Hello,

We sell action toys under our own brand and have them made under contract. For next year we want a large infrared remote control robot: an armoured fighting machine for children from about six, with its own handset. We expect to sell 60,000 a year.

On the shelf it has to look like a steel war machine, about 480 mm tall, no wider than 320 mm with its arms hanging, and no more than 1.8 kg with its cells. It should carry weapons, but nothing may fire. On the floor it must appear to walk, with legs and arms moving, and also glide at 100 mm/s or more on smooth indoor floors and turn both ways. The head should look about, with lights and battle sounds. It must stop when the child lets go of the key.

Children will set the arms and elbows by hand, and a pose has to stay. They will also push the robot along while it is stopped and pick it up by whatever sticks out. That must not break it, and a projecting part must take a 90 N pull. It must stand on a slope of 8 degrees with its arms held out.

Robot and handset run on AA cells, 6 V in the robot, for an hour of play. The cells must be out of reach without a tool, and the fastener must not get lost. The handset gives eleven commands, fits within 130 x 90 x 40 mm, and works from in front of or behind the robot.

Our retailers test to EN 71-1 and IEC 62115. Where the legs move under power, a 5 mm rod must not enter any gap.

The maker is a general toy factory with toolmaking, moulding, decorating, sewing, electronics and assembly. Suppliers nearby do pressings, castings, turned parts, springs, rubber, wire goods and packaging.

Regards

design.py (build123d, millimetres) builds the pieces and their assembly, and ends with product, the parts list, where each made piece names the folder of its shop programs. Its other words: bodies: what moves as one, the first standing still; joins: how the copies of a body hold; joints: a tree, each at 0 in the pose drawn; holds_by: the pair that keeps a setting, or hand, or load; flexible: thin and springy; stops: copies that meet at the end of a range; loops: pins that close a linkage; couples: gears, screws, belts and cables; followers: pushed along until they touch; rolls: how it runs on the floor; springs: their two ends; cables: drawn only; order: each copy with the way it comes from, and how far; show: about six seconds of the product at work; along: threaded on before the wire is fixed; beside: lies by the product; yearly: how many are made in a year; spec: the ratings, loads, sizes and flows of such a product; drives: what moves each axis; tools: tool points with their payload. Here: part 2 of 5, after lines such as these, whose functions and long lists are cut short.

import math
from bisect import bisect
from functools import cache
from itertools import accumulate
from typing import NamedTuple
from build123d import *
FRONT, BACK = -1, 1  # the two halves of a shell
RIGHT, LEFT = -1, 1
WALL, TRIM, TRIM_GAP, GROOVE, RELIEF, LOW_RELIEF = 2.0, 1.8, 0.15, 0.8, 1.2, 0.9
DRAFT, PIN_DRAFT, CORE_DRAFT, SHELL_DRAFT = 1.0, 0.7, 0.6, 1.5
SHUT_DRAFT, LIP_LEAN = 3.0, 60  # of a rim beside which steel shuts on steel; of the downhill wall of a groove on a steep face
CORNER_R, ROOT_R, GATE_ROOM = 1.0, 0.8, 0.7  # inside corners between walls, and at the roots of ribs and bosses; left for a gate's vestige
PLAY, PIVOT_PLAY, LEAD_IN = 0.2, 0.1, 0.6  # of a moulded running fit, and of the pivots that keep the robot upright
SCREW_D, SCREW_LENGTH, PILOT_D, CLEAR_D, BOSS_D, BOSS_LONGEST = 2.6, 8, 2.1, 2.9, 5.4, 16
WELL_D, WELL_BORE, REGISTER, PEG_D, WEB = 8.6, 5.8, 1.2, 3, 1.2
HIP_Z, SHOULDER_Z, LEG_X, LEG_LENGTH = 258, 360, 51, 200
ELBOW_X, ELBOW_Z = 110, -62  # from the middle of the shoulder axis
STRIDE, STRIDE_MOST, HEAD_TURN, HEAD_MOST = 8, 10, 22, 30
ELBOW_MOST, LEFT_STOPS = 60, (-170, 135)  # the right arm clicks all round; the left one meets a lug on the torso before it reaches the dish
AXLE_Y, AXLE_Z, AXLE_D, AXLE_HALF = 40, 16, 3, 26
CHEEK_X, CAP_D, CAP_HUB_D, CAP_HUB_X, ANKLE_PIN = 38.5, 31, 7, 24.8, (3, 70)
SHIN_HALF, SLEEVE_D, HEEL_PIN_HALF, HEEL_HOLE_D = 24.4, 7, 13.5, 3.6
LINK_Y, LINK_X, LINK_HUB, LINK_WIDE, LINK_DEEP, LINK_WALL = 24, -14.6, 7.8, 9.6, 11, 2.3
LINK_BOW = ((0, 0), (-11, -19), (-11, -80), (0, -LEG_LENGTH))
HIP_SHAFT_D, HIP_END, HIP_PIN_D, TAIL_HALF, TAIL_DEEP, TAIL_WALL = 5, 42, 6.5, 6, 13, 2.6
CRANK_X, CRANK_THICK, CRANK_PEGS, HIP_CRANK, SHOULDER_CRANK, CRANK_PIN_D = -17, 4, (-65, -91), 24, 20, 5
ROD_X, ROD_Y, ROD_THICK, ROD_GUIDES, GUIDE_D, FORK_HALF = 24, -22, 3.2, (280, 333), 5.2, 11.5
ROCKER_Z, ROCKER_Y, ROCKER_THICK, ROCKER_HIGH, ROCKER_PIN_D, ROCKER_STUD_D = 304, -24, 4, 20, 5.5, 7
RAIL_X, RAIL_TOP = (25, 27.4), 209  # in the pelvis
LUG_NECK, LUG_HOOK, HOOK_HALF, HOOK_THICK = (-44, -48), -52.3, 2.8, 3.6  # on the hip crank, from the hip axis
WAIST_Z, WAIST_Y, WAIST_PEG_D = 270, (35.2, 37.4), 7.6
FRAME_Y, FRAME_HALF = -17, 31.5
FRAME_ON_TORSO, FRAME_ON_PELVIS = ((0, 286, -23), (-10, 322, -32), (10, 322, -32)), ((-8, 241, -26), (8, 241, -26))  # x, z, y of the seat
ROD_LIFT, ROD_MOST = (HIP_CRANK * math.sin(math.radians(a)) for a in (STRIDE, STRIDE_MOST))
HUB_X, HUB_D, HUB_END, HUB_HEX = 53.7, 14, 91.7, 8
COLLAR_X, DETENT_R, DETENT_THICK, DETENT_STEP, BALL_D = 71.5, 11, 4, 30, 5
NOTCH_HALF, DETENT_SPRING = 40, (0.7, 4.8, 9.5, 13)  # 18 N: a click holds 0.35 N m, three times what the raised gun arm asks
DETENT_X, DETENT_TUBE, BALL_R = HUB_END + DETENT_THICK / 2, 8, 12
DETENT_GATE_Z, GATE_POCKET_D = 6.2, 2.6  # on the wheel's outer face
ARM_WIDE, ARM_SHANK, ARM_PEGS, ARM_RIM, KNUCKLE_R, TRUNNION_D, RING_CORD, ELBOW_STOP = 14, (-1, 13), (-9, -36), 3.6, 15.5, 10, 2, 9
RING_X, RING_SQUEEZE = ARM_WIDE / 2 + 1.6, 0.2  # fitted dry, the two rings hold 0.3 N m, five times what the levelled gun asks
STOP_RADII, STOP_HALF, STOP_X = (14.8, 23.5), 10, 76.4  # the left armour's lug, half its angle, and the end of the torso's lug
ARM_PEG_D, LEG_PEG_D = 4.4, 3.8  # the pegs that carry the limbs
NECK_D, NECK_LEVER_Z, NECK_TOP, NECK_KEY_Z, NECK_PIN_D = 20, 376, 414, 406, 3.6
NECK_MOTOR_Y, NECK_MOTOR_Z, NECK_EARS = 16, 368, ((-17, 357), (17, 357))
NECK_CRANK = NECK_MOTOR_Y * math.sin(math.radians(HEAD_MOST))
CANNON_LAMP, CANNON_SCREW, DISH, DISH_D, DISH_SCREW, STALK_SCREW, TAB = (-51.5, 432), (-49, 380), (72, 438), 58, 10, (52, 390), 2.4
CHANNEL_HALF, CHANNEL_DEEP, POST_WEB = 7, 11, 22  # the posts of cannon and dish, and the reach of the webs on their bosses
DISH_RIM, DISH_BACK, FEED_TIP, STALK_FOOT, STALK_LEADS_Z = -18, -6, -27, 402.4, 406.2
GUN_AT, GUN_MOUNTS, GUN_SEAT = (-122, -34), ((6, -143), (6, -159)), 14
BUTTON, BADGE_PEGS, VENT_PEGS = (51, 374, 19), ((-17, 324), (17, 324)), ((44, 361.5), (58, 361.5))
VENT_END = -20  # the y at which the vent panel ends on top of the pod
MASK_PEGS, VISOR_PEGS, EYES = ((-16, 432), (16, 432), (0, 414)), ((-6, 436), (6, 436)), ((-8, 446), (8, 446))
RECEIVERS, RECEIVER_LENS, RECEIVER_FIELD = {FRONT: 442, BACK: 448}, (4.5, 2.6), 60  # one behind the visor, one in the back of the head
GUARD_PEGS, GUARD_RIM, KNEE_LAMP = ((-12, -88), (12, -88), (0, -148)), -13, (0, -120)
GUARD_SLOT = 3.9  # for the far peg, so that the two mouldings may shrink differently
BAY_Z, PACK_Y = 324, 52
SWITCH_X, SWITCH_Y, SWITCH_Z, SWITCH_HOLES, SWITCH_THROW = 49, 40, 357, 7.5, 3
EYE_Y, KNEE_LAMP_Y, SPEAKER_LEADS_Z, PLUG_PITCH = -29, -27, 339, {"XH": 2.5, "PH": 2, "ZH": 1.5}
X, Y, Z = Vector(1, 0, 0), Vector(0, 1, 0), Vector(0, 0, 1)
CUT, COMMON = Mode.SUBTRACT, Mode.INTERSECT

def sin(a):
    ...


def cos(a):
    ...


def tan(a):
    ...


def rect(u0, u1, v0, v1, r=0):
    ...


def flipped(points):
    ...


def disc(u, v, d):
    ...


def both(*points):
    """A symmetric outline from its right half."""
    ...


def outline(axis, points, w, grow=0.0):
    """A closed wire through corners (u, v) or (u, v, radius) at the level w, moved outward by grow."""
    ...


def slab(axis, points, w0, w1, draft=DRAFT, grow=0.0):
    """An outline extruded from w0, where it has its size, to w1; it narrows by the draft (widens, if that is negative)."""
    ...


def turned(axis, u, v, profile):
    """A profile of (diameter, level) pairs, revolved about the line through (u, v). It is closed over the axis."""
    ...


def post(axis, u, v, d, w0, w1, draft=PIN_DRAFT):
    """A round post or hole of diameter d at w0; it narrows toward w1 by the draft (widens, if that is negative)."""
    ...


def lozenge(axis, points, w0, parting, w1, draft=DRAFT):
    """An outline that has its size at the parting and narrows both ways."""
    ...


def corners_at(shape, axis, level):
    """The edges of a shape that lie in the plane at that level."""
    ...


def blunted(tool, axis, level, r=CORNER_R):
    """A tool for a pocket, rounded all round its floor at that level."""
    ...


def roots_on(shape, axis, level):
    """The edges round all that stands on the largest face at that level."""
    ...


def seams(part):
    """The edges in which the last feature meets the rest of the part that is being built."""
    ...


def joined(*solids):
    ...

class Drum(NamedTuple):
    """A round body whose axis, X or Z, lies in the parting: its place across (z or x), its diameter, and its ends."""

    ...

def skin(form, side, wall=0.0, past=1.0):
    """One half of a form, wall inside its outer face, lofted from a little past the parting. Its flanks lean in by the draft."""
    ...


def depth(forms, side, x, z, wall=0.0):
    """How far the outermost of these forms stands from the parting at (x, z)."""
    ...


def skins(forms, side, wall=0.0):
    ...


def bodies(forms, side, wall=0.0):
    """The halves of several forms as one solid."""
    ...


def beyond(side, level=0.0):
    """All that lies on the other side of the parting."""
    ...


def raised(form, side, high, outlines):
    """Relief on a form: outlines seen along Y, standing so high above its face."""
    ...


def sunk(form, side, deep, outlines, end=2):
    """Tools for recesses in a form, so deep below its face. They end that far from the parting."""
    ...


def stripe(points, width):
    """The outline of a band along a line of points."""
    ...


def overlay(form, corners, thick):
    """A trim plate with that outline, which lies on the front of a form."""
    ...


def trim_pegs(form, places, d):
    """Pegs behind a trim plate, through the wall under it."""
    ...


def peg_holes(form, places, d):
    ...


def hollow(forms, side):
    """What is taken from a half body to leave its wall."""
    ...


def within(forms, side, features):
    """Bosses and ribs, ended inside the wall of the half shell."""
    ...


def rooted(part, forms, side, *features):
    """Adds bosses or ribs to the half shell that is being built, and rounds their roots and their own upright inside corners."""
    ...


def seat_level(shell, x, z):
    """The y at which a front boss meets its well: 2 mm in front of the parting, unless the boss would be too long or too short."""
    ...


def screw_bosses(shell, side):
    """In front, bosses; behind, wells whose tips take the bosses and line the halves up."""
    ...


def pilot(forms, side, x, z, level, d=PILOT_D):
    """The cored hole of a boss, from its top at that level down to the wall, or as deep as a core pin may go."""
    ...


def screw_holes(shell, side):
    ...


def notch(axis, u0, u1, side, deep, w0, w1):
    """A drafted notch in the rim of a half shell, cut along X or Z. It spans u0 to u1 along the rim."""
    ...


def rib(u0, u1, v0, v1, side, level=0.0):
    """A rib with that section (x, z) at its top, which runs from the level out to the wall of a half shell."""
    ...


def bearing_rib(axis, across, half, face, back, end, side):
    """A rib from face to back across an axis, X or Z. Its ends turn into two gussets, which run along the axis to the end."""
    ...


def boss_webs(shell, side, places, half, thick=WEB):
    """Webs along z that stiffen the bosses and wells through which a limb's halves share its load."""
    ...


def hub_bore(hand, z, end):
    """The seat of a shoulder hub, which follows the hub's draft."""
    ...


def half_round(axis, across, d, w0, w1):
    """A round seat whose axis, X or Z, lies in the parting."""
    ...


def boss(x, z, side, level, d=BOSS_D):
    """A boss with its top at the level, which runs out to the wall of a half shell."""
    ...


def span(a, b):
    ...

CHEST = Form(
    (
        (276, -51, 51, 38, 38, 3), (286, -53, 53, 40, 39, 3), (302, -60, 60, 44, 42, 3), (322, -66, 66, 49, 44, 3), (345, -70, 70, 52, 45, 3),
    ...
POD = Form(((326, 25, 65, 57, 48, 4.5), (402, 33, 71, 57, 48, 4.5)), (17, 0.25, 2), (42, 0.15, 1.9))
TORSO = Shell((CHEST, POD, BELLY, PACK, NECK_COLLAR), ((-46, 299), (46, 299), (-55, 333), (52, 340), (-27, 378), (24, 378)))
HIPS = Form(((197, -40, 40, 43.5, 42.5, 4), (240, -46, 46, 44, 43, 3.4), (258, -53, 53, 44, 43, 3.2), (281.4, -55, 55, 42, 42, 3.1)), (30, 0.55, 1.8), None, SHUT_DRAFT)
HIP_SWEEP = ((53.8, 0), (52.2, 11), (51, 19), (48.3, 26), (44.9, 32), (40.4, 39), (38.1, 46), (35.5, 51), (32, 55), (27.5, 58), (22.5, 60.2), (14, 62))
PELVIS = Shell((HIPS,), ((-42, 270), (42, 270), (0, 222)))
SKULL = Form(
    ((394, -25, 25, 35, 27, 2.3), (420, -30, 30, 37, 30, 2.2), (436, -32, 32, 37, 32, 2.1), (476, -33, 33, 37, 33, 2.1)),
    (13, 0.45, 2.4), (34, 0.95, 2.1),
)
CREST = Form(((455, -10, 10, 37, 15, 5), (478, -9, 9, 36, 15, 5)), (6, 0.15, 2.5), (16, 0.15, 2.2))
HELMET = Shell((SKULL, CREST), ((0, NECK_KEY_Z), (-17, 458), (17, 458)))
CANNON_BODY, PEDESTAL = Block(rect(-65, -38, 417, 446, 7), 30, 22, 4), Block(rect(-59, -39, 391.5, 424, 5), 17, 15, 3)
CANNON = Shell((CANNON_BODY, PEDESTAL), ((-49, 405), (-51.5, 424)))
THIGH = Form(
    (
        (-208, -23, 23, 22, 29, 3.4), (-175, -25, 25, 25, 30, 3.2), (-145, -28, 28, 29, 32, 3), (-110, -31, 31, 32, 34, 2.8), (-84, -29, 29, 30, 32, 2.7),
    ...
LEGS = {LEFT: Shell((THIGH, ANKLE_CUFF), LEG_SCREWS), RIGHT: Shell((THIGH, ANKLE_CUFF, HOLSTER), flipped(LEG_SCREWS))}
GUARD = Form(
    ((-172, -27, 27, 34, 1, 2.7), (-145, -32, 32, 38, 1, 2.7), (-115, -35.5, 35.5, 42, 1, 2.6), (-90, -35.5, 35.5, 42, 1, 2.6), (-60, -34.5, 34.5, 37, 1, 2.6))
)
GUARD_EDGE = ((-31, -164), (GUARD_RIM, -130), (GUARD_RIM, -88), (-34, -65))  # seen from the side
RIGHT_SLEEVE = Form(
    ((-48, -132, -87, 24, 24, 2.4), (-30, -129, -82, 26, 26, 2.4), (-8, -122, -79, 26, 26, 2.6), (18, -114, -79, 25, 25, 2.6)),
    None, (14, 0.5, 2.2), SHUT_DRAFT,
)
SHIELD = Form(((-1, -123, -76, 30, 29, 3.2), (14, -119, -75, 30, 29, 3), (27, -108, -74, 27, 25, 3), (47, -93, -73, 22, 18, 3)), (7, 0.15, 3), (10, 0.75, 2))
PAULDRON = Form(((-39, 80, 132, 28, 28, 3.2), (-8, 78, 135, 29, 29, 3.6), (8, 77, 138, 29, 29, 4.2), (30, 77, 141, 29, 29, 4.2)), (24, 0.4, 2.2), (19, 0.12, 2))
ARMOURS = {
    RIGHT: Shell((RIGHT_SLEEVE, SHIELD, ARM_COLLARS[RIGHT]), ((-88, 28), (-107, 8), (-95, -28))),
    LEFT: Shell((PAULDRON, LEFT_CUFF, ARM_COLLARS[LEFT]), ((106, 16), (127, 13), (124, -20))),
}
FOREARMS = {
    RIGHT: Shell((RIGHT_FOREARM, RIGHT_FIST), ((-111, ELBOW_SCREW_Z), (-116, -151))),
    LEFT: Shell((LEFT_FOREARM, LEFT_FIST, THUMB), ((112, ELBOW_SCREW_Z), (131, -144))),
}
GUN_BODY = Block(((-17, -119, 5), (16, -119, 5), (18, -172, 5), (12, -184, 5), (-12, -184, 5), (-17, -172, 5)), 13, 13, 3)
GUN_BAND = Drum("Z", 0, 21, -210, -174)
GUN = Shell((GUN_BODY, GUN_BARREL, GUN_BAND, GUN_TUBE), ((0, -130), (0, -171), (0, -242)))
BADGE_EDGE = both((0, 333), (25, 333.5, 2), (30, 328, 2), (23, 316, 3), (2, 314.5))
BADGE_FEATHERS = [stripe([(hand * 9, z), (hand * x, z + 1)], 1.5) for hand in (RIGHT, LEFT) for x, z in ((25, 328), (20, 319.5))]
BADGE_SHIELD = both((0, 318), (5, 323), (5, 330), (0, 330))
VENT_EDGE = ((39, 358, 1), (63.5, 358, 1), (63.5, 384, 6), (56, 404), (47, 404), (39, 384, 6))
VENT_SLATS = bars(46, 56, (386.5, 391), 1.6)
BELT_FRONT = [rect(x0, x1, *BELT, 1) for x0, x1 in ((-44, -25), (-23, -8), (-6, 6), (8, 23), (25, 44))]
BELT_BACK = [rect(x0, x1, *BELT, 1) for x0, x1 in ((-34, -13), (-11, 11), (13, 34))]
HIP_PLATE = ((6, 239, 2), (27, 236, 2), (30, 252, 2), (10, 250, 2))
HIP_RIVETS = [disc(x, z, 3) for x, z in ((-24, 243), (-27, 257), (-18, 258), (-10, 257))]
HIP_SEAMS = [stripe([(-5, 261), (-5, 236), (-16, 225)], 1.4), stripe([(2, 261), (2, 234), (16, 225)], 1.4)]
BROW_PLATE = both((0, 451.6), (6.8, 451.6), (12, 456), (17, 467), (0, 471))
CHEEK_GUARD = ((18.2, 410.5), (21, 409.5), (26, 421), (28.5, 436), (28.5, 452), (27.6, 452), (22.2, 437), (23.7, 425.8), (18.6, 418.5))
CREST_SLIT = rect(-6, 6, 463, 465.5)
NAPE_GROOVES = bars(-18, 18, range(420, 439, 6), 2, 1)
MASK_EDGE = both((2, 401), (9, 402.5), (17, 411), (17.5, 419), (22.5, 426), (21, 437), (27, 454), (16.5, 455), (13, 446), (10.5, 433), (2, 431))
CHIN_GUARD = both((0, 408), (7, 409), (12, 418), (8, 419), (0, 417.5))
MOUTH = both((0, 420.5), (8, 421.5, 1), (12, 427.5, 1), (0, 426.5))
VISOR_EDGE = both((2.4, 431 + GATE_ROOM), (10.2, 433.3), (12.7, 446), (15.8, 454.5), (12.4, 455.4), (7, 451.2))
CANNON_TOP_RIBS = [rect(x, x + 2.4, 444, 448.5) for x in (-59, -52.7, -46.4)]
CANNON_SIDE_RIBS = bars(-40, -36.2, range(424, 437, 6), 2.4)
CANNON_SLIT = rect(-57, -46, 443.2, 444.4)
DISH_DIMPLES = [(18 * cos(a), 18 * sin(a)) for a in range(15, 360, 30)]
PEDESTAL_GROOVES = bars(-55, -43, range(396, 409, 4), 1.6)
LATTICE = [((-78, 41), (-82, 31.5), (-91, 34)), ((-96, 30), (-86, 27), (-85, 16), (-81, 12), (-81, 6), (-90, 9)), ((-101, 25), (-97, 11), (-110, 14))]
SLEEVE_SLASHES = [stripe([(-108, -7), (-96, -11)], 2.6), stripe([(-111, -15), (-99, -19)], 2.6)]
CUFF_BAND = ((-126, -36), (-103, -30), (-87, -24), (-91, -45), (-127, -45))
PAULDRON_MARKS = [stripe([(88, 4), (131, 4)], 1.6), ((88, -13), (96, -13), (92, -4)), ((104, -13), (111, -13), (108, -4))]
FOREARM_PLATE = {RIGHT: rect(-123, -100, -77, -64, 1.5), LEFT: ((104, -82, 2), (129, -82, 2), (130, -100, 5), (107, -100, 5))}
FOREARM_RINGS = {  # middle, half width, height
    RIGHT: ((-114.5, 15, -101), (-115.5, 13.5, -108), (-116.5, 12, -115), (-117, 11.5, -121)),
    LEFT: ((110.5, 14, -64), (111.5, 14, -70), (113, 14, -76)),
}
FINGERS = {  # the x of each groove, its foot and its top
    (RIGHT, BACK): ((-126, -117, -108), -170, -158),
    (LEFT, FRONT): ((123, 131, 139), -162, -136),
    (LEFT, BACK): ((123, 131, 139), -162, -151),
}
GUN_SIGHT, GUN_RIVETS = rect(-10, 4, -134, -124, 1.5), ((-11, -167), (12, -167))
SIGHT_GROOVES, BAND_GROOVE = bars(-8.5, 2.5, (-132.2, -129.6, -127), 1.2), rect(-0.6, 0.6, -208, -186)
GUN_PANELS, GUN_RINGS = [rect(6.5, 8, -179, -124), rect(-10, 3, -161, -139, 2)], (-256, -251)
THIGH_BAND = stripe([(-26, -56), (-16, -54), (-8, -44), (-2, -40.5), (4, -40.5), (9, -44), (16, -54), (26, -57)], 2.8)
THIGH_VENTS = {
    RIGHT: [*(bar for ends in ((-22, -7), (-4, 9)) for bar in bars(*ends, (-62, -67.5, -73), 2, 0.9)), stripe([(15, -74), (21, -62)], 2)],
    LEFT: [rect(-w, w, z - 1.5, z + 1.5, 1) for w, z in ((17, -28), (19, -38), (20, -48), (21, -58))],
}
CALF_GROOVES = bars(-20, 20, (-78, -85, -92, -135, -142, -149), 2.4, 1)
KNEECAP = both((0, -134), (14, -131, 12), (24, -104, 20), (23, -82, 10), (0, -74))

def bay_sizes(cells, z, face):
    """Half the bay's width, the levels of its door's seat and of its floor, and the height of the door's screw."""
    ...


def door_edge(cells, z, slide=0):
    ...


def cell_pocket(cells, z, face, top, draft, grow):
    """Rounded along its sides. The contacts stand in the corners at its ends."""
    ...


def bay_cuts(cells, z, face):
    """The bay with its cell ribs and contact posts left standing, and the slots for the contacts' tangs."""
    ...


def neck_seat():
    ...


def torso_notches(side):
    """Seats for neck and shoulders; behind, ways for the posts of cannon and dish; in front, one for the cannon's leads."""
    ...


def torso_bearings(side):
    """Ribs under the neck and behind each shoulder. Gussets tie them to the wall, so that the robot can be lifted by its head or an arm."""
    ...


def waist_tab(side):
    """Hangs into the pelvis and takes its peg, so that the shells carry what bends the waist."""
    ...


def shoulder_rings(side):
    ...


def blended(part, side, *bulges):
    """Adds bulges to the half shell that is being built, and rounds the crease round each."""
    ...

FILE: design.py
def bay_walls(cells, z, face):
    _, seat, _, screw = bay_sizes(cells, z, face)
    steps = joined(slab("Y", door_edge(cells, z, 3), face - 1, seat - WALL, PIN_DRAFT, PLAY + WALL), cell_pocket(cells, z, face, seat - 1, -PIN_DRAFT, WALL))
    return [steps.fillet(CORNER_R, roots_on(steps, "Y", seat - WALL)), post("Y", 0, screw, WELL_D, seat - 1, seat - 8.6)]


def torso_stop():
    """Lies under the left armour's collar, and meets its lug from either side."""
    end = 180 - LEFT_STOPS[1] - STOP_HALF
    top, foot = STOP_RADII[0], STOP_RADII[1] * cos(end)
    block = slab("Y", rect(66, STOP_X, SHOULDER_Z - foot, SHOULDER_Z - top), 0, 20, CORE_DRAFT)
    return block.cut(slab("X", ((0, SHOULDER_Z), (40, SHOULDER_Z), (40, SHOULDER_Z - 40 / tan(end))), 60, 80, 0))


def make_torso_back():
    """It carries the cells and the power switch, so the whole supply is wired on it and has one plug."""
    forms, ears = TORSO.forms, [(SWITCH_X, SWITCH_Z + way * SWITCH_HOLES) for way in (-1, 1)]
    chest, pod, _, pack, collar = skins(forms, BACK)
    with BuildPart() as part:
        add(chest)
        blended(part, BACK, pod, pack)
        add([collar, *shoulder_rings(BACK), torso_stop()])
        add([*hollow(forms, BACK), neck_seat()], mode=CUT)
        for bearing in torso_bearings(BACK):
            rooted(part, forms, BACK, bearing)
        rooted(part, forms, BACK, *screw_bosses(TORSO, BACK))
        add(within(forms, BACK, [boss(x, z, BACK, SWITCH_Y, 4.4) for x, z in ears]))
        add([*bay_walls(4, BAY_Z, PACK_Y), waist_tab(BACK)])
        add([*screw_holes(TORSO, BACK), *torso_notches(BACK), *(pilot(forms, BACK, x, z, SWITCH_Y, 1.6) for x, z in ears)], mode=CUT)
        add(bay_cuts(4, BAY_Z, PACK_Y), mode=CUT)
        add(slab("Y", rect(SWITCH_X - 1.9, SWITCH_X + 1.9, SWITCH_Z - 3.4, SWITCH_Z + 3.4, 0.5), SWITCH_Y + 2, PACK_Y, 0), mode=CUT)
    return part.part


def make_chest_badge():
    with BuildPart() as part:
        add(overlay(CHEST, BADGE_EDGE, TRIM))
        add(sunk(CHEST, FRONT, GROOVE - TRIM - TRIM_GAP, [*BADGE_FEATHERS, BADGE_SHIELD]), mode=CUT)
        add(trim_pegs(CHEST, BADGE_PEGS, PEG_D))
    return part.part


def make_vent_panel():
    with BuildPart() as part:
        add(overlay(POD, VENT_EDGE, TRIM))
        add(beyond(FRONT, VENT_END), mode=CUT)
        add(post("Y", *BUTTON[:2], BUTTON[2] + 0.5, -30, -70, 0), mode=CUT)
        add(sunk(POD, FRONT, GROOVE - TRIM - TRIM_GAP, VENT_SLATS), mode=CUT)
        add(trim_pegs(POD, VENT_PEGS, PEG_D))
    return part.part


# ================================================================ pelvis
def pelvis_notches(side):
    """The ways out for hip cranks, links and leads. The thighs cover them through the whole stride."""
    edge = ((1, -12), (-12.5, -13, 4), (-17, -22, 4), (-17, -66), (1, -67)) if side == FRONT else ((-1, -12), (13, -13, 4), (23.6, -19.6, 4), (25.5, -36, 8), (14, -66), (-1, -67))
    inner = LEG_X + CRANK_X - CRANK_THICK / 2 - 1.6
    return [
        solid
        for hand in (RIGHT, LEFT)
        for solid in slab("X", [(y, HIP_Z + z, *r) for y, z, *r in edge], hand * 20, hand * 80, 0).intersect(
            slab("Y", rect(*span(hand * inner, hand * 90), 150, 300), -side * 2, side * 40, SHUT_DRAFT)
        ).solids()
    ]


def pelvis_fittings(side):
    """The peg for the torso's tab; and for each hip crank's lug a rail, which keeps the leg from splaying and ends in the stop of the stride."""
    stop = [(side * (TAIL_HALF / cos(STRIDE_MOST) + (HIP_Z - z) * tan(STRIDE_MOST)), z) for z in (RAIL_TOP, 225)]
    swept = slab("X", [(-side, RAIL_TOP + 0.25), *stop, (-side, 225)], -30, 30, 0)
    peg = boss(0, WAIST_Z, side, side * (WAIST_Y[0] - 0.6), WAIST_PEG_D).cut(
        pilot(PELVIS.forms, side, 0, WAIST_Z, side * (WAIST_Y[0] - 0.6), WAIST_PEG_D - 2.6)
    )
    return [peg, *(rib(*span(hand * RAIL_X[0], hand * RAIL_X[1]), 195, 220, side).cut(swept) for hand in (RIGHT, LEFT))]


def make_pelvis_front():
    forms = PELVIS.forms
    with BuildPart() as part:
        add(bodies(forms, FRONT))
        add(raised(HIPS, FRONT, LOW_RELIEF, [*BELT_FRONT, HIP_PLATE, *HIP_RIVETS]))
        add(sunk(HIPS, FRONT, GROOVE, HIP_SEAMS), mode=CUT)
        add(hollow(forms, FRONT), mode=CUT)
        rooted(part, forms, FRONT, *screw_bosses(PELVIS, FRONT), *pelvis_fittings(FRONT), *(boss(x, z, FRONT, y) for x, z, y in FRAME_ON_PELVIS))
        add([*screw_holes(PELVIS, FRONT), *(pilot(forms, FRONT, x, z, y) for x, z, y in FRAME_ON_PELVIS), *pelvis_notches(FRONT)], mode=CUT)
    return part.part


def make_pelvis_back():
    forms = PELVIS.forms
    with BuildPart() as part:
        add(bodies(forms, BACK))
        add(raised(HIPS, BACK, LOW_RELIEF, BELT_BACK))
        add(hollow(forms, BACK), mode=CUT)
        rooted(part, forms, BACK, *screw_bosses(PELVIS, BACK), *pelvis_fittings(BACK))
        add([*screw_holes(PELVIS, BACK), *pelvis_notches(BACK)], mode=CUT)
    return part.part


# ================================================================ head
@cache
def receiver_seat(side):
    """The y of a receiver's face, whose lens then reaches the outside of the helmet."""
    return side * round(depth([SKULL], side, 0, RECEIVERS[side]) - RECEIVER_LENS[1] - 0.1, 1)


def receiver_window(side, grow=0.0):
    """A hole for the lens, flared so that it shades none of the receiver's field."""
    y, d, run = receiver_seat(side), RECEIVER_LENS[0] + PLAY + grow, 3.4
    return turned("Y", 0, RECEIVERS[side], [(d, y - side * (not grow)), (d, y + side * 0.6), (d + 2 * run * tan(RECEIVER_FIELD), y + side * (0.6 + run))])


def receiver_pad(side):
    return boss(0, RECEIVERS[side], side, receiver_seat(side), 11)


def make_helmet_front():
    forms = HELMET.forms
    with BuildPart() as part:
        add(bodies(forms, FRONT))
        add([*raised(SKULL, FRONT, RELIEF, [BROW_PLATE]), *raised(SKULL, FRONT, LOW_RELIEF, [CHEEK_GUARD, flipped(CHEEK_GUARD)])])
        add(sunk(CREST, FRONT, GROOVE, [CREST_SLIT]), mode=CUT)
        add(hollow(forms, FRONT), mode=CUT)
        # sockets for the eye lamps and the receiver
        add(within(forms, FRONT, [*screw_bosses(HELMET, FRONT), receiver_pad(FRONT), *(boss(x, z, FRONT, EYE_Y) for x, z in EYES)]))
        add([*screw_holes(HELMET, FRONT), *helmet_notches(FRONT), *(post("Y", x, z, 3.05, -38, EYE_Y + 1, -CORE_DRAFT) for x, z in EYES)], mode=CUT)
        add(receiver_window(FRONT), mode=CUT)
        add(peg_holes(SKULL, MASK_PEGS + VISOR_PEGS, 2), mode=CUT)
    return part.part


def helmet_notches(side):
    return [half_round("Z", 0, NECK_D + 0.1, 390, 400)]


def make_helmet_back():
    forms = HELMET.forms
    with BuildPart() as part:
        add(bodies(forms, BACK))
        add(sunk(SKULL, BACK, GROOVE, NAPE_GROOVES), mode=CUT)
        add(hollow(forms, BACK), mode=CUT)
        add(within(forms, BACK, [*screw_bosses(HELMET, BACK), receiver_pad(BACK)]))
        add([*screw_holes(HELMET, BACK), *helmet_notches(BACK), receiver_window(BACK)], mode=CUT)
    return part.part


def make_face_mask():
    with BuildPart() as part:
        add(overlay(SKULL, MASK_EDGE, TRIM))
        add(raised(SKULL, FRONT, TRIM + TRIM_GAP + 1, [CHIN_GUARD]))
        add(skin(SKULL, FRONT, -TRIM_GAP), mode=CUT)
        add(slab("Y", MOUTH, -20, -50, 0), mode=CUT)
        add(trim_pegs(SKULL, MASK_PEGS, 2))
    return part.part


def make_visor():
    with BuildPart() as part:
        add(overlay(SKULL, VISOR_EDGE, TRIM))
        add(trim_pegs(SKULL, VISOR_PEGS, 2))
    return part.part


def neck_key():
    """The room for the helmet's lower screw well, which passes through the neck hub and keys it."""
    return post("Y", 0, NECK_KEY_Z, WELL_D + 0.1, seat_level(HELMET, 0, NECK_KEY_Z) - REGISTER, 50, -PIN_DRAFT)


def make_neck_hub():
    z, reach = NECK_LEVER_Z, NECK_MOTOR_Y + NECK_CRANK
    with BuildPart() as part:
        with BuildSketch(Plane.XY.offset(z)):
            Circle(13)
            with Locations((0, reach / 2)):
                SlotCenterToCenter(reach, 11, rotation=90)
        extrude(amount=3)
        add(post("Z", 0, 0, NECK_D + 0.2, z + 3, NECK_TOP, CORE_DRAFT))
        add(post("Z", 0, 0, NECK_D - 4.2, NECK_TOP + 1, z + 3, CORE_DRAFT), mode=CUT)
        with BuildSketch(Plane.XY.offset(z)):
            with Locations((0, NECK_MOTOR_Y)):
                SlotCenterToCenter(2 * NECK_CRANK + 0.6, NECK_PIN_D + PLAY, rotation=90)
        extrude(amount=3, mode=CUT)
        with BuildSketch(Plane.XY.offset(z)):  # lets the head's 5-way JST PH plug through, before the key is in
            Circle(7.4)
            with Locations((0, 3.4)):
                Rectangle(16, 5, align=(Align.CENTER, Align.MIN), mode=CUT)
        extrude(amount=3, mode=CUT)
        add(neck_key(), mode=CUT)
    return part.part


def make_neck_crank():
    with BuildPart() as part:
        with BuildSketch():
            with Locations((NECK_CRANK / 2, 0)):
                SlotCenterToCenter(NECK_CRANK, 7)
        extrude(amount=2.6)
        add(post("Z", 0, 0, 6.6, 0, -3, 0))
        add(post("Z", NECK_CRANK, 0, NECK_PIN_D, 2.6, 5.6, 0))
        with BuildSketch(Plane.XY.offset(-3)):  # the gearmotor's 3 mm D shaft, pressed in
            Circle(1.48)
            with Locations((1.98, 0)):
                Rectangle(2, 4, mode=CUT)
        extrude(amount=5.6, mode=CUT)
    return part.part


# ================================================================ cannon and dish
def cannon_notches(side):
    return [notch("Z", CANNON_SCREW[0] - 2, CANNON_SCREW[0] + 2, side, 3.4, 388, 395)] if side == FRONT else []


def cannon_ribs(side):
    """Cooling ribs along the top and the inner flank."""
    deep = (CANNON_BODY.front if side == FRONT else CANNON_BODY.back) - 7
    return [*(slab("Y", edge, 0, side * deep) for edge in CANNON_TOP_RIBS), *(slab("Y", edge, 0, side * (deep - 6)) for edge in CANNON_SIDE_RIBS)]


def make_cannon_front():
    forms = CANNON.forms
    with BuildPart() as part:
        add(bodies(forms, FRONT))
        add(cannon_ribs(FRONT))
        add(turned("Y", *CANNON_LAMP, [(21.4, -28.5), (21, -33)]))  # muzzle ring
        add(post("Y", *CANNON_LAMP, 17.1, -CANNON_BODY.front, -34, -PIN_DRAFT), mode=CUT)
        add([slab("Y", edge, GROOVE - PEDESTAL.front, -20, 0) for edge in PEDESTAL_GROOVES], mode=CUT)
        add(sunk(CANNON_BODY, FRONT, GROOVE, [CANNON_SLIT]), mode=CUT)
        add(hollow(forms, FRONT), mode=CUT)
        add(within(forms, FRONT, screw_bosses(CANNON, FRONT)))
        add([*screw_holes(CANNON, FRONT), *cannon_notches(FRONT), post("Y", *CANNON_LAMP, 3.05, -26, -34, 0)], mode=CUT)
    return part.part


def channel(edge):
    """A web with a flange all round it, open to the back."""
    return slab("Y", edge, 0, CHANNEL_DEEP).cut(slab("Y", edge, TAB, CHANNEL_DEEP + 1, -DRAFT, -WALL))


def post_foot(x, z):
    """The end of a post, round its screw."""
    return (x - CHANNEL_HALF, z - 6, 4), (x + CHANNEL_HALF, z - 6, 4)


def make_cannon_back():
    forms, (x, z) = CANNON.forms, CANNON_SCREW
    with BuildPart() as part:
        add(bodies(forms, BACK))
        add([*cannon_ribs(BACK), channel((*post_foot(x, z), (x + CHANNEL_HALF, 397), (x - CHANNEL_HALF, 397)))])
        add(hollow(forms, BACK), mode=CUT)
        add(within(forms, BACK, screw_bosses(CANNON, BACK)))
        add([*screw_holes(CANNON, BACK), post("Y", x, z, CLEAR_D, -1, 4, 0)], mode=CUT)
    return part.part


def lens(d, skirt, high, wall):
    """A hollow dome on a short skirt, along Z."""
    r, inner = d / 2 - skirt * tan(DRAFT), d / 2 - wall
    with BuildPart() as part:
        with BuildSketch(Plane.XZ):
            with BuildLine():
                Polyline((inner - skirt * tan(DRAFT), skirt), (inner, 0), (d / 2, 0), (r, skirt))
                TangentArc((0, high), (r, skirt), tangent=(1, 0))
                Line((0, high), (0, high - wall))
                TangentArc((0, high - wall), (inner - skirt * tan(DRAFT), skirt), tangent=(1, 0))
            make_face()
        revolve(axis=Axis.Z)
    return part.part


def make_cannon_lens():
    """The flat, which the muzzle ring hides, is for the gate."""
    d = 17
    with BuildPart() as part:
        add(lens(d, 1.5, 5, 1.5))
        add(slab("Z", rect(-d, d / 2 - GATE_ROOM, -d, d), 0, 6), mode=COMMON)
    return part.part


def make_dish_lens():
    return lens(10, 4.6, 9.3, 1.4)


def bowl(offset):
    """What lies in front of the dish's hollow face, or of a face that much further back."""
    r, back = DISH_D / 2 + 2, DISH_BACK - WALL + offset
    with BuildPart() as part:
        with BuildSketch():
            with BuildLine():
                TangentArc((0, back), (r, DISH_RIM - 1.5 + offset), tangent=(1, 0))
                Polyline((r, DISH_RIM - 1.5 + offset), (r, -40), (0, -40), (0, back))
            make_face()
        revolve(axis=Axis.Y)
    return part.part


def make_dish():
    with BuildPart() as part:
        add(bowl(WALL + 0.2))
        add(turned("Y", 0, 0, [(DISH_D - 0.2, DISH_RIM), (DISH_D, DISH_RIM + 2), (DISH_D, 0)]), mode=COMMON)
        add(bowl(0), mode=CUT)
        add(Compound([post("Y", x, z, 2, 0, DISH_RIM, 0) for x, z in DISH_DIMPLES]).intersect(bowl(0.6)).solids(), mode=CUT)
        fin = slab(
            "Z",
            ((2, FEED_TIP + 5), (2, DISH_BACK - 1), (12, DISH_BACK - 2.4), (22, DISH_BACK - 6.5), (22, DISH_BACK - 9)),
            -1, 1, 0,
        ).intersect(slab("Y", rect(0, 30, -0.85, 0.85), DISH_BACK, FEED_TIP, DRAFT))
        add([solid.rotate(Axis.Y, a) for solid in fin.solids() for a in (90, 210, 330)])  # struts of the feed
        fillet(seams(part), ROOT_R)
        add(turned("Y", 0, 0, [(9, DISH_BACK - 1), (7.1, FEED_TIP + 3), (7.1, FEED_TIP)]))
        add([turned("Y", 0, 0, [(10.2, DISH_BACK - 1), (10, 0), (7.6, 0), (7.6, TAB)]), post("Y", 0, -DISH_SCREW, BOSS_D, 0, DISH_BACK - 1.8, -PIN_DRAFT)])
        fillet(seams(part), ROOT_R)
        add([
            turned("Y", 0, 0, [(5.2, TAB + 1), (4.1, FEED_TIP + 1), (3.05, FEED_TIP + 1), (3.05, FEED_TIP - 1)]),  # the wired lamp goes in from behind
            post("Y", 0, -DISH_SCREW, PILOT_D, 0.5, DISH_BACK - 0.5, CORE_DRAFT),
        ], mode=CUT)
    return part.part


def make_dish_stalk():
    """The dish lamp's leads lie in its open back."""
    (x, z), foot, (u, v) = DISH, STALK_FOOT, STALK_SCREW
    edge = (
        (42, foot, 2.5), (u - CHANNEL_HALF, foot), *post_foot(u, v), (u + CHANNEL_HALF, foot), (88, foot, 2.5), (88, foot + 7.5, 2.5), (x + 7.5, foot + 9, 2),
        (x + 7.5, z + 7.5, 7), (x - 7.5, z + 7.5, 7), (x - 7.5, foot + 9, 2), (42, foot + 7.5, 2.5),
    )
    with BuildPart() as part:
        add(channel(edge))
        fillet(corners_at(part, "Y", TAB), CORNER_R)
        add([post("Y", *place, d, -1, 4, 0) for place, d in ((DISH, 7.7), ((x, z - DISH_SCREW), CLEAR_D), (STALK_SCREW, CLEAR_D))], mode=CUT)
    return part.part


# ================================================================ arms
def armour_notches(hand):
    """The two bearings on the shoulder hub."""
    return [hub_bore(hand, 0, HUB_END + 0.3)]


def armour_stop(side):
    """One half of the lug on top of the left armour's collar."""
    wedge = slab("X", ((0, 0), (side * 30 * tan(STOP_HALF), 30), (0, 30)), COLLAR_X, 85, 0)
    return wedge.intersect(slab("Y", rect(COLLAR_X + 0.5, 80, 10, STOP_RADII[1]), 0, side * 6)).solids()


def armour(hand, side):
    shell = ARMOURS[hand]
    forms, shank = shell.forms, ARM_SHANK[side == BACK] + side * 0.1
    with BuildPart() as part:
        add(bodies(forms, side))
        if hand == RIGHT:
            add(sunk(SHIELD, side, 1, LATTICE[1:] if side == BACK else LATTICE), mode=CUT)
            add(sunk(RIGHT_SLEEVE, side, GROOVE, SLEEVE_SLASHES), mode=CUT)
            add(raised(RIGHT_SLEEVE, side, LOW_RELIEF, [CUFF_BAND]))
        else:
            add(sunk(PAULDRON, side, GROOVE, PAULDRON_MARKS), mode=CUT)
            add(armour_stop(side))
        add(hollow(forms, side), mode=CUT)
        # the hub's outer bearing, which lies against the detent wheel and so keeps the arm on; its gussets; the upper arm's sockets with their webs
        rooted(part, forms, side, bearing_rib("X", 0, 9.6, hand * (HUB_END - 0.35), hand * (HUB_END - 2.1), hand * (COLLAR_X + 1), side))
        for x, z in zip((100, 75), ARM_PEGS):
            web = rib(*span(hand * x, hand * 145), z - 0.8, z + 0.8, side, shank + side * 0.3)
            rooted(part, forms, side, web, boss(hand * ELBOW_X, z, side, shank, ARM_PEG_D + 3.4))
        rooted(part, forms, side, *screw_bosses(shell, side))
        holes = [*screw_holes(shell, side), *armour_notches(hand), *(pilot(forms, side, hand * ELBOW_X, z, shank, ARM_PEG_D + PLAY) for z in ARM_PEGS)]
        if side == FRONT:  # the detent's tube
            add(within(forms, FRONT, [boss(hand * DETENT_X, 0, FRONT, -DETENT_R - 0.4, DETENT_TUBE)]))
            holes.append(post("Y", hand * DETENT_X, 0, BALL_D + 0.4, -5, -BALL_R - BALL_D / 2 - DETENT_SPRING[2], CORE_DRAFT))
        add(holes, mode=CUT)
    return part.part


def make_right_armour_front():
    return armour(RIGHT, FRONT)


def make_right_armour_back():
    return armour(RIGHT, BACK)


def make_left_armour_front():
    return armour(LEFT, FRONT)


def make_left_armour_back():
    return armour(LEFT, BACK)


def make_shoulder_hub():
    """A journal along X with the crank on its inner end and a hexagon for the detent wheel on its outer end."""
    face, end = HUB_X - 3, HUB_END + DETENT_THICK
    with BuildPart() as part:
        with BuildSketch(Plane.YZ.offset(face)):
            Circle(10.5)
            with Locations((-SHOULDER_CRANK / 2, 0)):
                SlotCenterToCenter(SHOULDER_CRANK, 10)
        extrude(amount=HUB_X - face)
        add([post("X", 0, 0, HUB_D, HUB_X, HUB_END, CORE_DRAFT), post("X", -SHOULDER_CRANK, 0, CRANK_PIN_D, face, face - 7.5, CORE_DRAFT)])
        add(slab("X", hexagon(HUB_HEX), HUB_END, end, CORE_DRAFT))
        add([
            post("X", 0, 0, HUB_D - 4, face - 1, HUB_END - 3, CORE_DRAFT),
            post("X", -SHOULDER_CRANK, 0, 2, face - 8, face, CORE_DRAFT),
            post("X", 0, 0, PILOT_D, end + 0.5, HUB_END - 4, CORE_DRAFT),
        ], mode=CUT)
    return part.part


def hexagon(across):
    return [(across / 2 / cos(30) * cos(a), across / 2 / cos(30) * sin(a)) for a in range(0, 360, 60)]


def make_detent_wheel():
    """Notched all round, with no stop: a hand on the arm can never put more than a click's torque into the linkage."""
    with BuildPart() as part:
        with BuildSketch(Plane.YZ.offset(-DETENT_THICK / 2)):
            Circle(DETENT_R)
            with PolarLocations(BALL_R - BALL_D / 2 / sin(NOTCH_HALF), 360 // DETENT_STEP):
                Polygon((0, 0), (3, -3 * tan(NOTCH_HALF)), (3, 3 * tan(NOTCH_HALF)), align=None, mode=CUT)
            Polygon(*hexagon(HUB_HEX + 0.05), align=None, mode=CUT)
        extrude(amount=DETENT_THICK)
        add(post("X", 0, DETENT_GATE_Z, GATE_POCKET_D, DETENT_THICK / 2 - GATE_ROOM, DETENT_THICK, -3), mode=CUT)  # sinks the gate
    return part.part


def limb_peg(z, d, y, side):
    """A peg with a lead-in, which stands on a face at y."""
    return turned("Y", 0, z, [(d, y - side), (d, y + side * (5 - LEAD_IN)), (d - 2 * LEAD_IN, y + side * 5)])


def make_upper_arm():
    """From the elbow's axis: a knuckle with two trunnions and two flats that stop the elbow, and a shank whose pegs the armour traps."""
    half, top, (y0, y1) = ARM_WIDE / 2, ARM_PEGS[0] - ELBOW_Z + 5, ARM_SHANK
    knuckle, shank, far = disc(0, 0, 2 * KNUCKLE_R), rect(y0, y1, 0, top, 2.5), 2 * KNUCKLE_R
    channel_edge = rect(y0 + ARM_RIM, y1 - ARM_RIM, ARM_RIM, top - ARM_RIM, 2)
    flats = (
        (far, -ELBOW_STOP), (far, 2 * far),
        (-far * cos(ELBOW_MOST) - ELBOW_STOP * sin(ELBOW_MOST), far * sin(ELBOW_MOST) - ELBOW_STOP * cos(ELBOW_MOST)),
        (-ELBOW_STOP * tan(ELBOW_MOST / 2), -ELBOW_STOP, ELBOW_STOP + 1.5),
    )
    with BuildPart() as part:
        add(lozenge("X", knuckle, -half, 0, half))
        add(lozenge("X", flats, -half - 1, 0, half + 1, CORE_DRAFT), mode=COMMON)
        add(lozenge("X", shank, -half + 0.01, 0, half - 0.01))
        add([slab("Y", ((way * (half + 1), top - 12), (way * (half + 1), top + 1), (way * (half - 2.4), top + 1)), -9, 20, 0) for way in (-1, 1)], mode=CUT)  # clears the armour
        for way in (-1, 1):
            dish = slab("X", knuckle, way * (half + 1), way, DRAFT, -2.4).intersect(slab("X", flats, way * (half + 1), way, DRAFT, -2.4))
            add([blunted(tool, "X", way) for tool in (*dish.solids(), slab("X", channel_edge, way * (half + 1), way, DRAFT))], mode=CUT)
            foot = [(TRUNNION_D + 1.2 + 2 * ROOT_R, way * 0.5), (TRUNNION_D + 1.2 + 2 * ROOT_R, way), (TRUNNION_D + 1.2, way)]
            trunnion = turned("X", 0, 0, [*foot, (TRUNNION_D + 1.05, way * (half + 0.35)), (TRUNNION_D, way * (half + 0.35)), (TRUNNION_D - 0.1, way * (half + 5))])
            add(trunnion.fillet(ROOT_R, [min(corners_at(trunnion, "X", way), key=lambda edge: edge.length)]))
            add(blunted(post("X", 0, 0, TRUNNION_D - 4, way * (half + 6), way, CORE_DRAFT), "X", way), mode=CUT)
        add([limb_peg(z - ELBOW_Z, ARM_PEG_D, y, way) for z in ARM_PEGS for y, way in ((y0, FRONT), (y1, BACK))])
    return part.part


def elbow_stop(x, side):
    """The rib under the knuckle."""
    top = ELBOW_Z - ELBOW_STOP
    return slab("Y", rect(x - ARM_WIDE / 2 - 2, x + ARM_WIDE / 2 + 2, top - 2.6, top), side * KNUCKLE_R * 1.2, 0, CORE_DRAFT)

def forearm_notches(hand, side):
    """The slot for the upper arm, and the seats of the trunnions, whose lips shut in the dry rubber rings."""
    x, half = hand * ELBOW_X, ARM_WIDE / 2
    if side == BACK:
        edge = [(-1, ELBOW_Z + 3), (ARM_SHANK[1] + 0.4, ELBOW_Z + 3), (ARM_SHANK[1] + 0.4, ELBOW_Z + 24), (-1, ELBOW_Z + 24)]
    else:
        along = lambda r: ((ARM_SHANK[0] - 0.4) * cos(ELBOW_MOST) - r * sin(ELBOW_MOST), ELBOW_Z + (ARM_SHANK[0] - 0.4) * sin(ELBOW_MOST) + r * cos(ELBOW_MOST))
        edge = [(1, ELBOW_Z + 3), along(10), along(24), (along(24)[0], ELBOW_Z + 24), (1, ELBOW_Z + 24)]
    slot = slab("X", edge, x - 10, x + 10, 0).intersect(slab("Y", rect(x - half - 0.45, x + half + 0.45, -100, 0), -side * 2, side * 30, CORE_DRAFT))
    squeezed, lip = TRUNNION_D + 2 * RING_CORD * (1 - RING_SQUEEZE), RING_X + 1.15
    seats = [
        turned(
            "X", 0, ELBOW_Z,
            [(squeezed, x + way * half), (squeezed, x + way * lip), (TRUNNION_D + PLAY, x + way * lip), (TRUNNION_D + PLAY, x + way * (half + 5))],
        )
        for way in (-1, 1)
    ]
    room = post("X", 0, ELBOW_Z, 2 * KNUCKLE_R + 0.5, x - half - 0.2, x + half + 0.2, 0).cut(
        slab("X", rect(-30, 30, ELBOW_Z - 30, ELBOW_Z - ELBOW_STOP + 0.05), x - 10, x + 10, 0)
    )
    return [*slot.solids(), *seats, room]


def gun_seats():
    """Where the fist carries the gun."""
    return [(GUN_AT[0] + x, z, GUN_AT[1] + GUN_SEAT) for x, z in GUN_MOUNTS]


def forearm(hand, side):
    shell = FOREARMS[hand]
    forms, x, seats = shell.forms, hand * ELBOW_X, gun_seats() if (hand, side) == (RIGHT, FRONT) else []
    limb, fist = forms[:2]
    with BuildPart() as part:
        add(bodies(forms, side))
        add(raised(limb, side, LOW_RELIEF, [FOREARM_PLATE[hand]]))
        add(sunk(limb, side, GROOVE, [rect(middle - half, middle + half, z, z + 1.6) for middle, half, z in FOREARM_RINGS[hand]]), mode=CUT)
        if not seats:
            gaps, foot, top = FINGERS[hand, side]
            add(sunk(fist, side, GROOVE, [rect(u, u + 1.4, foot, top) for u in gaps]), mode=CUT)
        else:
            add([post("Y", u, z, 9, y, y + 2.5, -DRAFT) for u, z, y in seats])
        add(hollow(forms, side), mode=CUT)
        # the elbow's stop and bearings
        bearings = [rib(*span(x + way * (ARM_WIDE / 2 + 0.6), x + way * (ARM_WIDE / 2 + 4)), ELBOW_Z - 12, ELBOW_Z + 9.5, side) for way in (-1, 1)]
        elbow_boss, fist_boss = screw_bosses(shell, side)
        rooted(part, forms, side, elbow_boss, *boss_webs(shell, side, shell.screws[:1], 7), *bearings)
        add(within(forms, side, [fist_boss, elbow_stop(x, side)]))
        add([
            *screw_holes(shell, side), *forearm_notches(hand, side),
            *(turned("Y", u, z, [(CLEAR_D, y - 1), (CLEAR_D, y + WALL), (WELL_BORE, y + WALL), (WELL_BORE, y + 5)]) for u, z, y in seats),
        ], mode=CUT)
    return part.part


def make_right_forearm_front():
    return forearm(RIGHT, FRONT)


def make_right_forearm_back():
    return forearm(RIGHT, BACK)


def make_left_forearm_front():
    return forearm(LEFT, FRONT)


def make_left_forearm_back():
    return forearm(LEFT, BACK)


def gun_rings(side):
    return [skin(Drum("Z", 0, 18.6, z, z + 3), side) for z in GUN_RINGS]


def make_gun_front():
    forms, face = GUN.forms, -GUN_BODY.front
    with BuildPart() as part:
        add(bodies(forms, FRONT))
        add([*gun_rings(FRONT), slab("Y", GUN_SIGHT, face + 1, face - 1.5), *(post("Y", x, z, 3.5, face + 1, face - RELIEF) for x, z in GUN_RIVETS)])
        add([slab("Y", edge, face + GROOVE, face - 1, 0) for edge in GUN_PANELS], mode=CUT)
        add([*(slab("Y", edge, face + GROOVE - 1.5, face - 2, 0) for edge in SIGHT_GROOVES), *sunk(GUN_BAND, FRONT, GROOVE, [BAND_GROOVE])], mode=CUT)
        add(hollow(forms, FRONT), mode=CUT)
        add(within(forms, FRONT, screw_bosses(GUN, FRONT)))
        add(screw_holes(GUN, FRONT), mode=CUT)
    return part.part


def make_gun_back():
    forms = GUN.forms
    with BuildPart() as part:
        add(bodies(forms, BACK))
        add([*gun_rings(BACK), *(post("Y", x, z, 8, GUN_SEAT, GUN_SEAT - 2, -DRAFT) for x, z in GUN_MOUNTS)])
        add(hollow(forms, BACK), mode=CUT)
        add(within(forms, BACK, [*screw_bosses(GUN, BACK), *(boss(x, z, BACK, GUN_SEAT - 8.5) for x, z in GUN_MOUNTS)]))
        add([*screw_holes(GUN, BACK), *(post("Y", x, z, PILOT_D, GUN_SEAT + 0.5, GUN_SEAT - 7, CORE_DRAFT) for x, z in GUN_MOUNTS)], mode=CUT)
    return part.part


# ================================================================ legs
def hip_sweep(hand):
    """The room that the pelvis takes from the top of a thigh."""
    spots = [(hand * (x - LEG_X), r) for x, r in HIP_SWEEP]
    with BuildPart() as part:
        with BuildSketch(Plane.XZ):
            with BuildLine():
                Spline(spots)
                Polyline(spots[-1], (spots[-1][0], 0), spots[0])
            make_face()
        revolve(axis=Axis.X)
    return part.part


def leg_notches(hand):
    """The open top of the thigh; at the ankle, the pin's bearings and the flared saddles that find the gear case's sleeves and stand on them."""
    r, bore, z = (SLEEVE_D + PIVOT_PLAY) / 2, ANKLE_PIN[0] + PLAY, -LEG_LENGTH
    saddle = ((0, z + r / sin(45), r), *((way * 10, z + r / sin(45) - 10) for way in (1, -1)))
    mouths = [(bore + 4 * LEAD_IN, -SHIN_HALF - LEAD_IN), (bore, LEAD_IN - SHIN_HALF), (bore, SHIN_HALF - LEAD_IN), (bore + 4 * LEAD_IN, SHIN_HALF + LEAD_IN)]
    return [hip_sweep(hand), turned("X", 0, z, mouths), *(slab("X", saddle, way * 18, way * (SHIN_HALF - WALL - 0.3), 0) for way in (-1, 1))]


def heel_step():
    """The shin's back corner is stepped away, so that the heel pin can be pressed in past it."""
    y, z = LINK_Y - 5, 5.5 - LEG_LENGTH
    return slab("X", ((y, z - 20), (y, z), (y + 30, z + 30 * tan(3)), (y + 30, z - 20)), -40, 40, 0)


def guard_holes():
    """Two holes place the knee guard; its far peg stands in a slot along the leg."""
    (*near, (x, z)), r = GUARD_PEGS, (PEG_D + PLAY) / 2
    slot, face = rect(x - r, x + r, z - GUARD_SLOT / 2, z + GUARD_SLOT / 2, r), -depth([THIGH], FRONT, x, z)
    return [*peg_holes(THIGH, near, PEG_D + PLAY / 2), slab("Y", slot, face - 4, face + WALL + 4, 0)]


def leg(hand, side):
    shell, socket = LEGS[hand], side * (TAIL_HALF + PIVOT_PLAY / 2)
    forms = shell.forms
    with BuildPart() as part:
        add(bodies(forms, side))
        if (hand, side) == (RIGHT, FRONT):
            add(raised(THIGH, FRONT, RELIEF, [THIGH_BAND]))
        add(sunk(THIGH, side, GROOVE, THIGH_VENTS[hand] if side == FRONT else CALF_GROOVES), mode=CUT)
        add(hollow(forms, side), mode=CUT)
        # webbed sockets for the hip crank's pegs, pads for the ankle's saddles, and the knee lamp's socket
        features = [
            *screw_bosses(shell, side), *boss_webs(shell, side, shell.screws, 7.5, 1.6),
            *(boss(hand * CRANK_X, z, side, socket, LEG_PEG_D + 3) for z in CRANK_PEGS),
            *(rib(*span(hand * CRANK_X, -hand * 35), z - 0.8, z + 0.8, side, socket + side * 0.3) for z in CRANK_PEGS),
            *(rib(*span(way * (SHIN_HALF - 4.2), way * 30), -LEG_LENGTH - 4, 7 - LEG_LENGTH, side) for way in (-1, 1)),
        ]
        holes = [*screw_holes(shell, side), *leg_notches(hand), *(pilot(forms, side, hand * CRANK_X, z, socket, LEG_PEG_D + PLAY) for z in CRANK_PEGS)]
        if side == FRONT:
            features.append(boss(*KNEE_LAMP, FRONT, KNEE_LAMP_Y, 8))
            holes += [post("Y", *KNEE_LAMP, 5.05, KNEE_LAMP_Y + 1, -36, 0), *guard_holes()]
        else:
            holes.append(heel_step())
        add(within(forms, side, features))
        add(holes, mode=CUT)
    return part.part


def make_right_leg_front():
    return leg(RIGHT, FRONT)


def make_right_leg_back():
    return leg(RIGHT, BACK)


def make_left_leg_front():
    return leg(LEFT, FRONT)


def make_left_leg_back():
    return leg(LEFT, BACK)


def guard_edge():
    (y0, low), *_, (y1, top) = GUARD_EDGE
    return slab("X", (*GUARD_EDGE, (y1 - 20, top - 1), (y0 - 20, low + 1)), -50, 50, 0)


def make_knee_guard():
    with BuildPart() as part:
        add(skin(GUARD, FRONT))
        add(raised(GUARD, FRONT, LOW_RELIEF, [KNEECAP]))
        add(skin(GUARD, FRONT, TRIM), mode=CUT)
        add(guard_edge(), mode=COMMON)
        for x, z in GUARD_PEGS:  # stand-offs with pegs
            seat = -depth([THIGH], FRONT, x, z) - 0.6
            add(turned("Y", x, z, [(4.3, -depth([GUARD], FRONT, x, z, TRIM / 2)), (4.1, seat), (PEG_D, seat), (PEG_D - 0.1, seat + 4)]))
    return part.part


# ================================================================ stride linkage
# It is sized for 280 N in each arm rod, which is 34 N on each boot when both are pushed the same way.
def pivot_bore(u, v, d, w0, waist, w1):
    """A bearing along X for a pin of that diameter. Two core pins meet at its waist, and both mouths have a lead-in."""
    way = math.copysign(1, w1 - w0)
    wide = lambda w: d + PIVOT_PLAY + 2 * abs(w - waist) * tan(CORE_DRAFT)
    near, far = w0 + way * LEAD_IN, w1 - way * LEAD_IN
    return turned(
        "X", u, v,
        [(wide(w0) + 3 * LEAD_IN, w0 - way * LEAD_IN / 2), (wide(near), near), (wide(waist), waist), (wide(far), far), (wide(w1) + 3 * LEAD_IN, w1 + way * LEAD_IN / 2)],
    )


def hook_core(hand):
    """The steel that passes through the crank's tail to form the inside of the hook. Past the tail it shuts on the cavity, and leans more."""
    edge, face, tip = rect(-HOOK_HALF, HOOK_HALF, LUG_HOOK, LUG_NECK[1]), -CRANK_THICK / 2, RAIL_X[0] - 0.6 - LEG_X - CRANK_X
    grow = 0.1 + (face - tip) * tan(SHUT_DRAFT)
    levels = ((tip, 0.1), (face, grow), (CRANK_THICK, grow + (CRANK_THICK - face) * tan(CORE_DRAFT)))
    return Solid.make_loft([outline("X", edge, hand * x, more) for x, more in levels], ruled=True)


def hip_crank(hand):
    """The leg's bearing on the hip shaft, with the crank for the arm rod. Its tail, a channel, is pegged into the thigh;
    the lug on the tail meets the stops of the stride, and hooks behind the rail between them."""
    half, middle, end, r = CRANK_THICK / 2, LEG_X + CRANK_X, CRANK_PEGS[1] - 6, HIP_PIN_D
    inner, outer, hook, tip = FRAME_HALF - middle, HIP_END - middle, RAIL_X[0] - 0.6 - middle, ROD_X + 1 - middle
    edge = ((TAIL_HALF, r, 5), (-HIP_CRANK - 6, r, 5), (-HIP_CRANK - 6, 1 - r, 5), (-TAIL_HALF, -16, 4), (-TAIL_HALF, end, 3), (TAIL_HALF, end, 3))
    tail = rect(-TAIL_HALF, TAIL_HALF, end, 3, 3)
    flanks = [(hand * x, z) for x, z in ((0, 4), (outer - 1, 4), (outer - 1, -14), (TAIL_DEEP, -28), (TAIL_DEEP, CRANK_PEGS[0]), (half + 2, end - 1), (0, end - 1))]
    with BuildPart() as part:
        add(slab("X", tail, hand * half, hand * (TAIL_DEEP + 1), CORE_DRAFT))
        add(slab("Y", flanks, -10, 10, 0), mode=COMMON)
        add(slab("X", tail, 0, hand * (TAIL_DEEP + 2), -CORE_DRAFT, -TAIL_WALL), mode=CUT)
        add(slab("X", edge, -half, half, 0))
        add([post("X", 0, 0, 10, 0, hand * x, CORE_DRAFT) for x in (inner, outer)])
        add(turned("X", -HIP_CRANK, 0, [(HIP_PIN_D + 0.1, 0), (HIP_PIN_D - 0.08, hand * (tip + LEAD_IN)), (HIP_PIN_D - 2 * LEAD_IN, hand * tip)]))
        add([limb_peg(z, LEG_PEG_D, side * TAIL_HALF, side) for z in CRANK_PEGS for side in (FRONT, BACK)])
        add(slab("X", rect(-TAIL_HALF, TAIL_HALF, *span(*LUG_NECK)), -hand * half, hand * (hook - HOOK_THICK), CORE_DRAFT))
        add(slab("X", rect(-HOOK_HALF, HOOK_HALF, LUG_HOOK, LUG_NECK[1] + 1), hand * hook, hand * (hook - HOOK_THICK), DRAFT))
        add([
            hook_core(hand), pivot_bore(0, 0, HIP_SHAFT_D, hand * inner, 0, hand * outer),
            post("X", -HIP_CRANK, 0, 2.4, hand * (tip - 1), -hand * half, CORE_DRAFT),
        ], mode=CUT)
    return part.part


def make_right_hip_crank():
    return hip_crank(RIGHT)


def make_left_hip_crank():
    return hip_crank(LEFT)


LINK_BACK = ((LINK_X, 30), (LINK_X, -20), (-LINK_HUB, 12 - LEG_LENGTH), (-LINK_HUB, -30 - LEG_LENGTH))  # seen from the front


def link_groove(hand):
    """The inside of the link's channel, with round corners. Its floor follows the link's back."""
    band, (x0, z0), (x1, z1) = [Vector(0, y, z) for y, z in stripe(LINK_BOW, LINK_WIDE - 2 * LINK_WALL)], *LINK_BACK[1:3]
    sections = []
    for (_, z), a, b in zip(LINK_BOW, band, band[::-1]):
        half, floor, lean = (b - a).length / 2, x0 + LINK_WALL + (x1 - x0) * max((z - z0) / (z1 - z0), 0), 20 * tan(CORE_DRAFT)
        corners = both((half, floor, CORNER_R), (half + lean, floor + 20))
        sections.append(Plane((a + b) / 2, x_dir=b - a, z_dir=(b - a).cross(X * hand)) * outline("Z", corners, 0))
    return Solid.make_loft(sections, ruled=True)


def leg_link(hand):
    """The second side of the leg's parallelogram: a channel that bears 200 N of thrust, in the leg's own plastic so that both shrink alike.
    It bows forward, to leave the pelvis under cover of the thigh."""
    top, inner, edge = HIP_END - LEG_X, FRAME_HALF - PLAY - LEG_X, stripe(LINK_BOW, LINK_WIDE)
    rim = ((-2, -30 - LEG_LENGTH), (-2, 4 - LEG_LENGTH), (1.5, -170), (LINK_X + LINK_DEEP + 1, -44), (LINK_X + 4.4, -19), (LINK_X + 4.4, 30))
    with BuildPart() as part:
        add(slab("X", edge, hand * LINK_X, hand * 4, CORE_DRAFT))
        add(slab("Y", [(hand * x, z) for x, z in (*LINK_BACK, *rim)], -30, 30, 0), mode=COMMON)
        add(link_groove(hand), mode=CUT)
        add([post("X", 0, 0, LINK_WIDE + 1, hand * LINK_X, hand * x, CORE_DRAFT) for x in (inner, top)])
        add(turned("X", 0, -LEG_LENGTH, [(LINK_WIDE + 0.1, -hand * LINK_HUB), (LINK_WIDE - 0.2, hand * (LINK_HUB - 1.2)), (LINK_WIDE - 2.6, hand * LINK_HUB)]))
        add([pivot_bore(0, 0, HIP_SHAFT_D, hand * inner, hand * LINK_X, hand * top), pivot_bore(0, -LEG_LENGTH, AXLE_D, -LINK_HUB, 0, LINK_HUB)], mode=CUT)
    return part.part


def make_right_leg_link():
    return leg_link(RIGHT)


def make_left_leg_link():
    return leg_link(LEFT)


def make_arm_rod():
    """A flat slide with a fork for the hip crank, a fork for the shoulder crank, two guide slots and a slot for the rocker."""
    low, high = LEG_X + CRANK_X - CRANK_THICK / 2 - 0.4, HUB_X - 3.4
    x0, spine = 2 * ROD_X - low, ROD_X - 10
    edge = (
        (spine, HIP_Z - FORK_HALF, 5), (low, HIP_Z - FORK_HALF, 1), (low, 341, 4), (high, SHOULDER_Z - 8, 2), (high, SHOULDER_Z + 7, 1), (38, SHOULDER_Z + 7, 3),
        (x0, 346, 6), (x0, HIP_Z + 16, 6), (spine, HIP_Z + 8, 6),
    )
    forks = [(low - 7.2, low, HIP_Z, (HIP_PIN_D + PLAY) / 2), (high - 7.8, high, SHOULDER_Z, (CRANK_PIN_D + PLAY) / 2)]
    with BuildPart() as part:
        add(slab("Y", edge, -ROD_THICK / 2, ROD_THICK / 2, 0))
        add([lozenge("Y", rect(u0, u1 - 0.5, *span(z + way * (jaw - 0.2), z + way * (jaw + 2.4))), -3.4, 0, 3.4) for u0, u1, z, jaw in forks for way in (-1, 1)])  # the forks' cheeks
        for u0, u1, z, jaw in forks:
            mouth = ((u0, jaw), (u1 - 1.2, jaw), (u1 + 0.6, jaw + 1.2))
            add(slab("Y", [(u, z + way * v) for way in (1, -1) for u, v in mouth[::way]], -4, 4, 0), mode=CUT)
        with BuildSketch(Plane.XZ):
            with Locations([(ROD_X, z) for z in ROD_GUIDES]):
                SlotCenterToCenter(2 * ROD_MOST + 1.4, GUIDE_D + PLAY, rotation=90)
            with Locations((ROD_X, ROCKER_Z)):
                SlotCenterToCenter(1.6, ROCKER_PIN_D + PLAY)
        extrude(amount=4, both=True, mode=CUT)
    return part.part
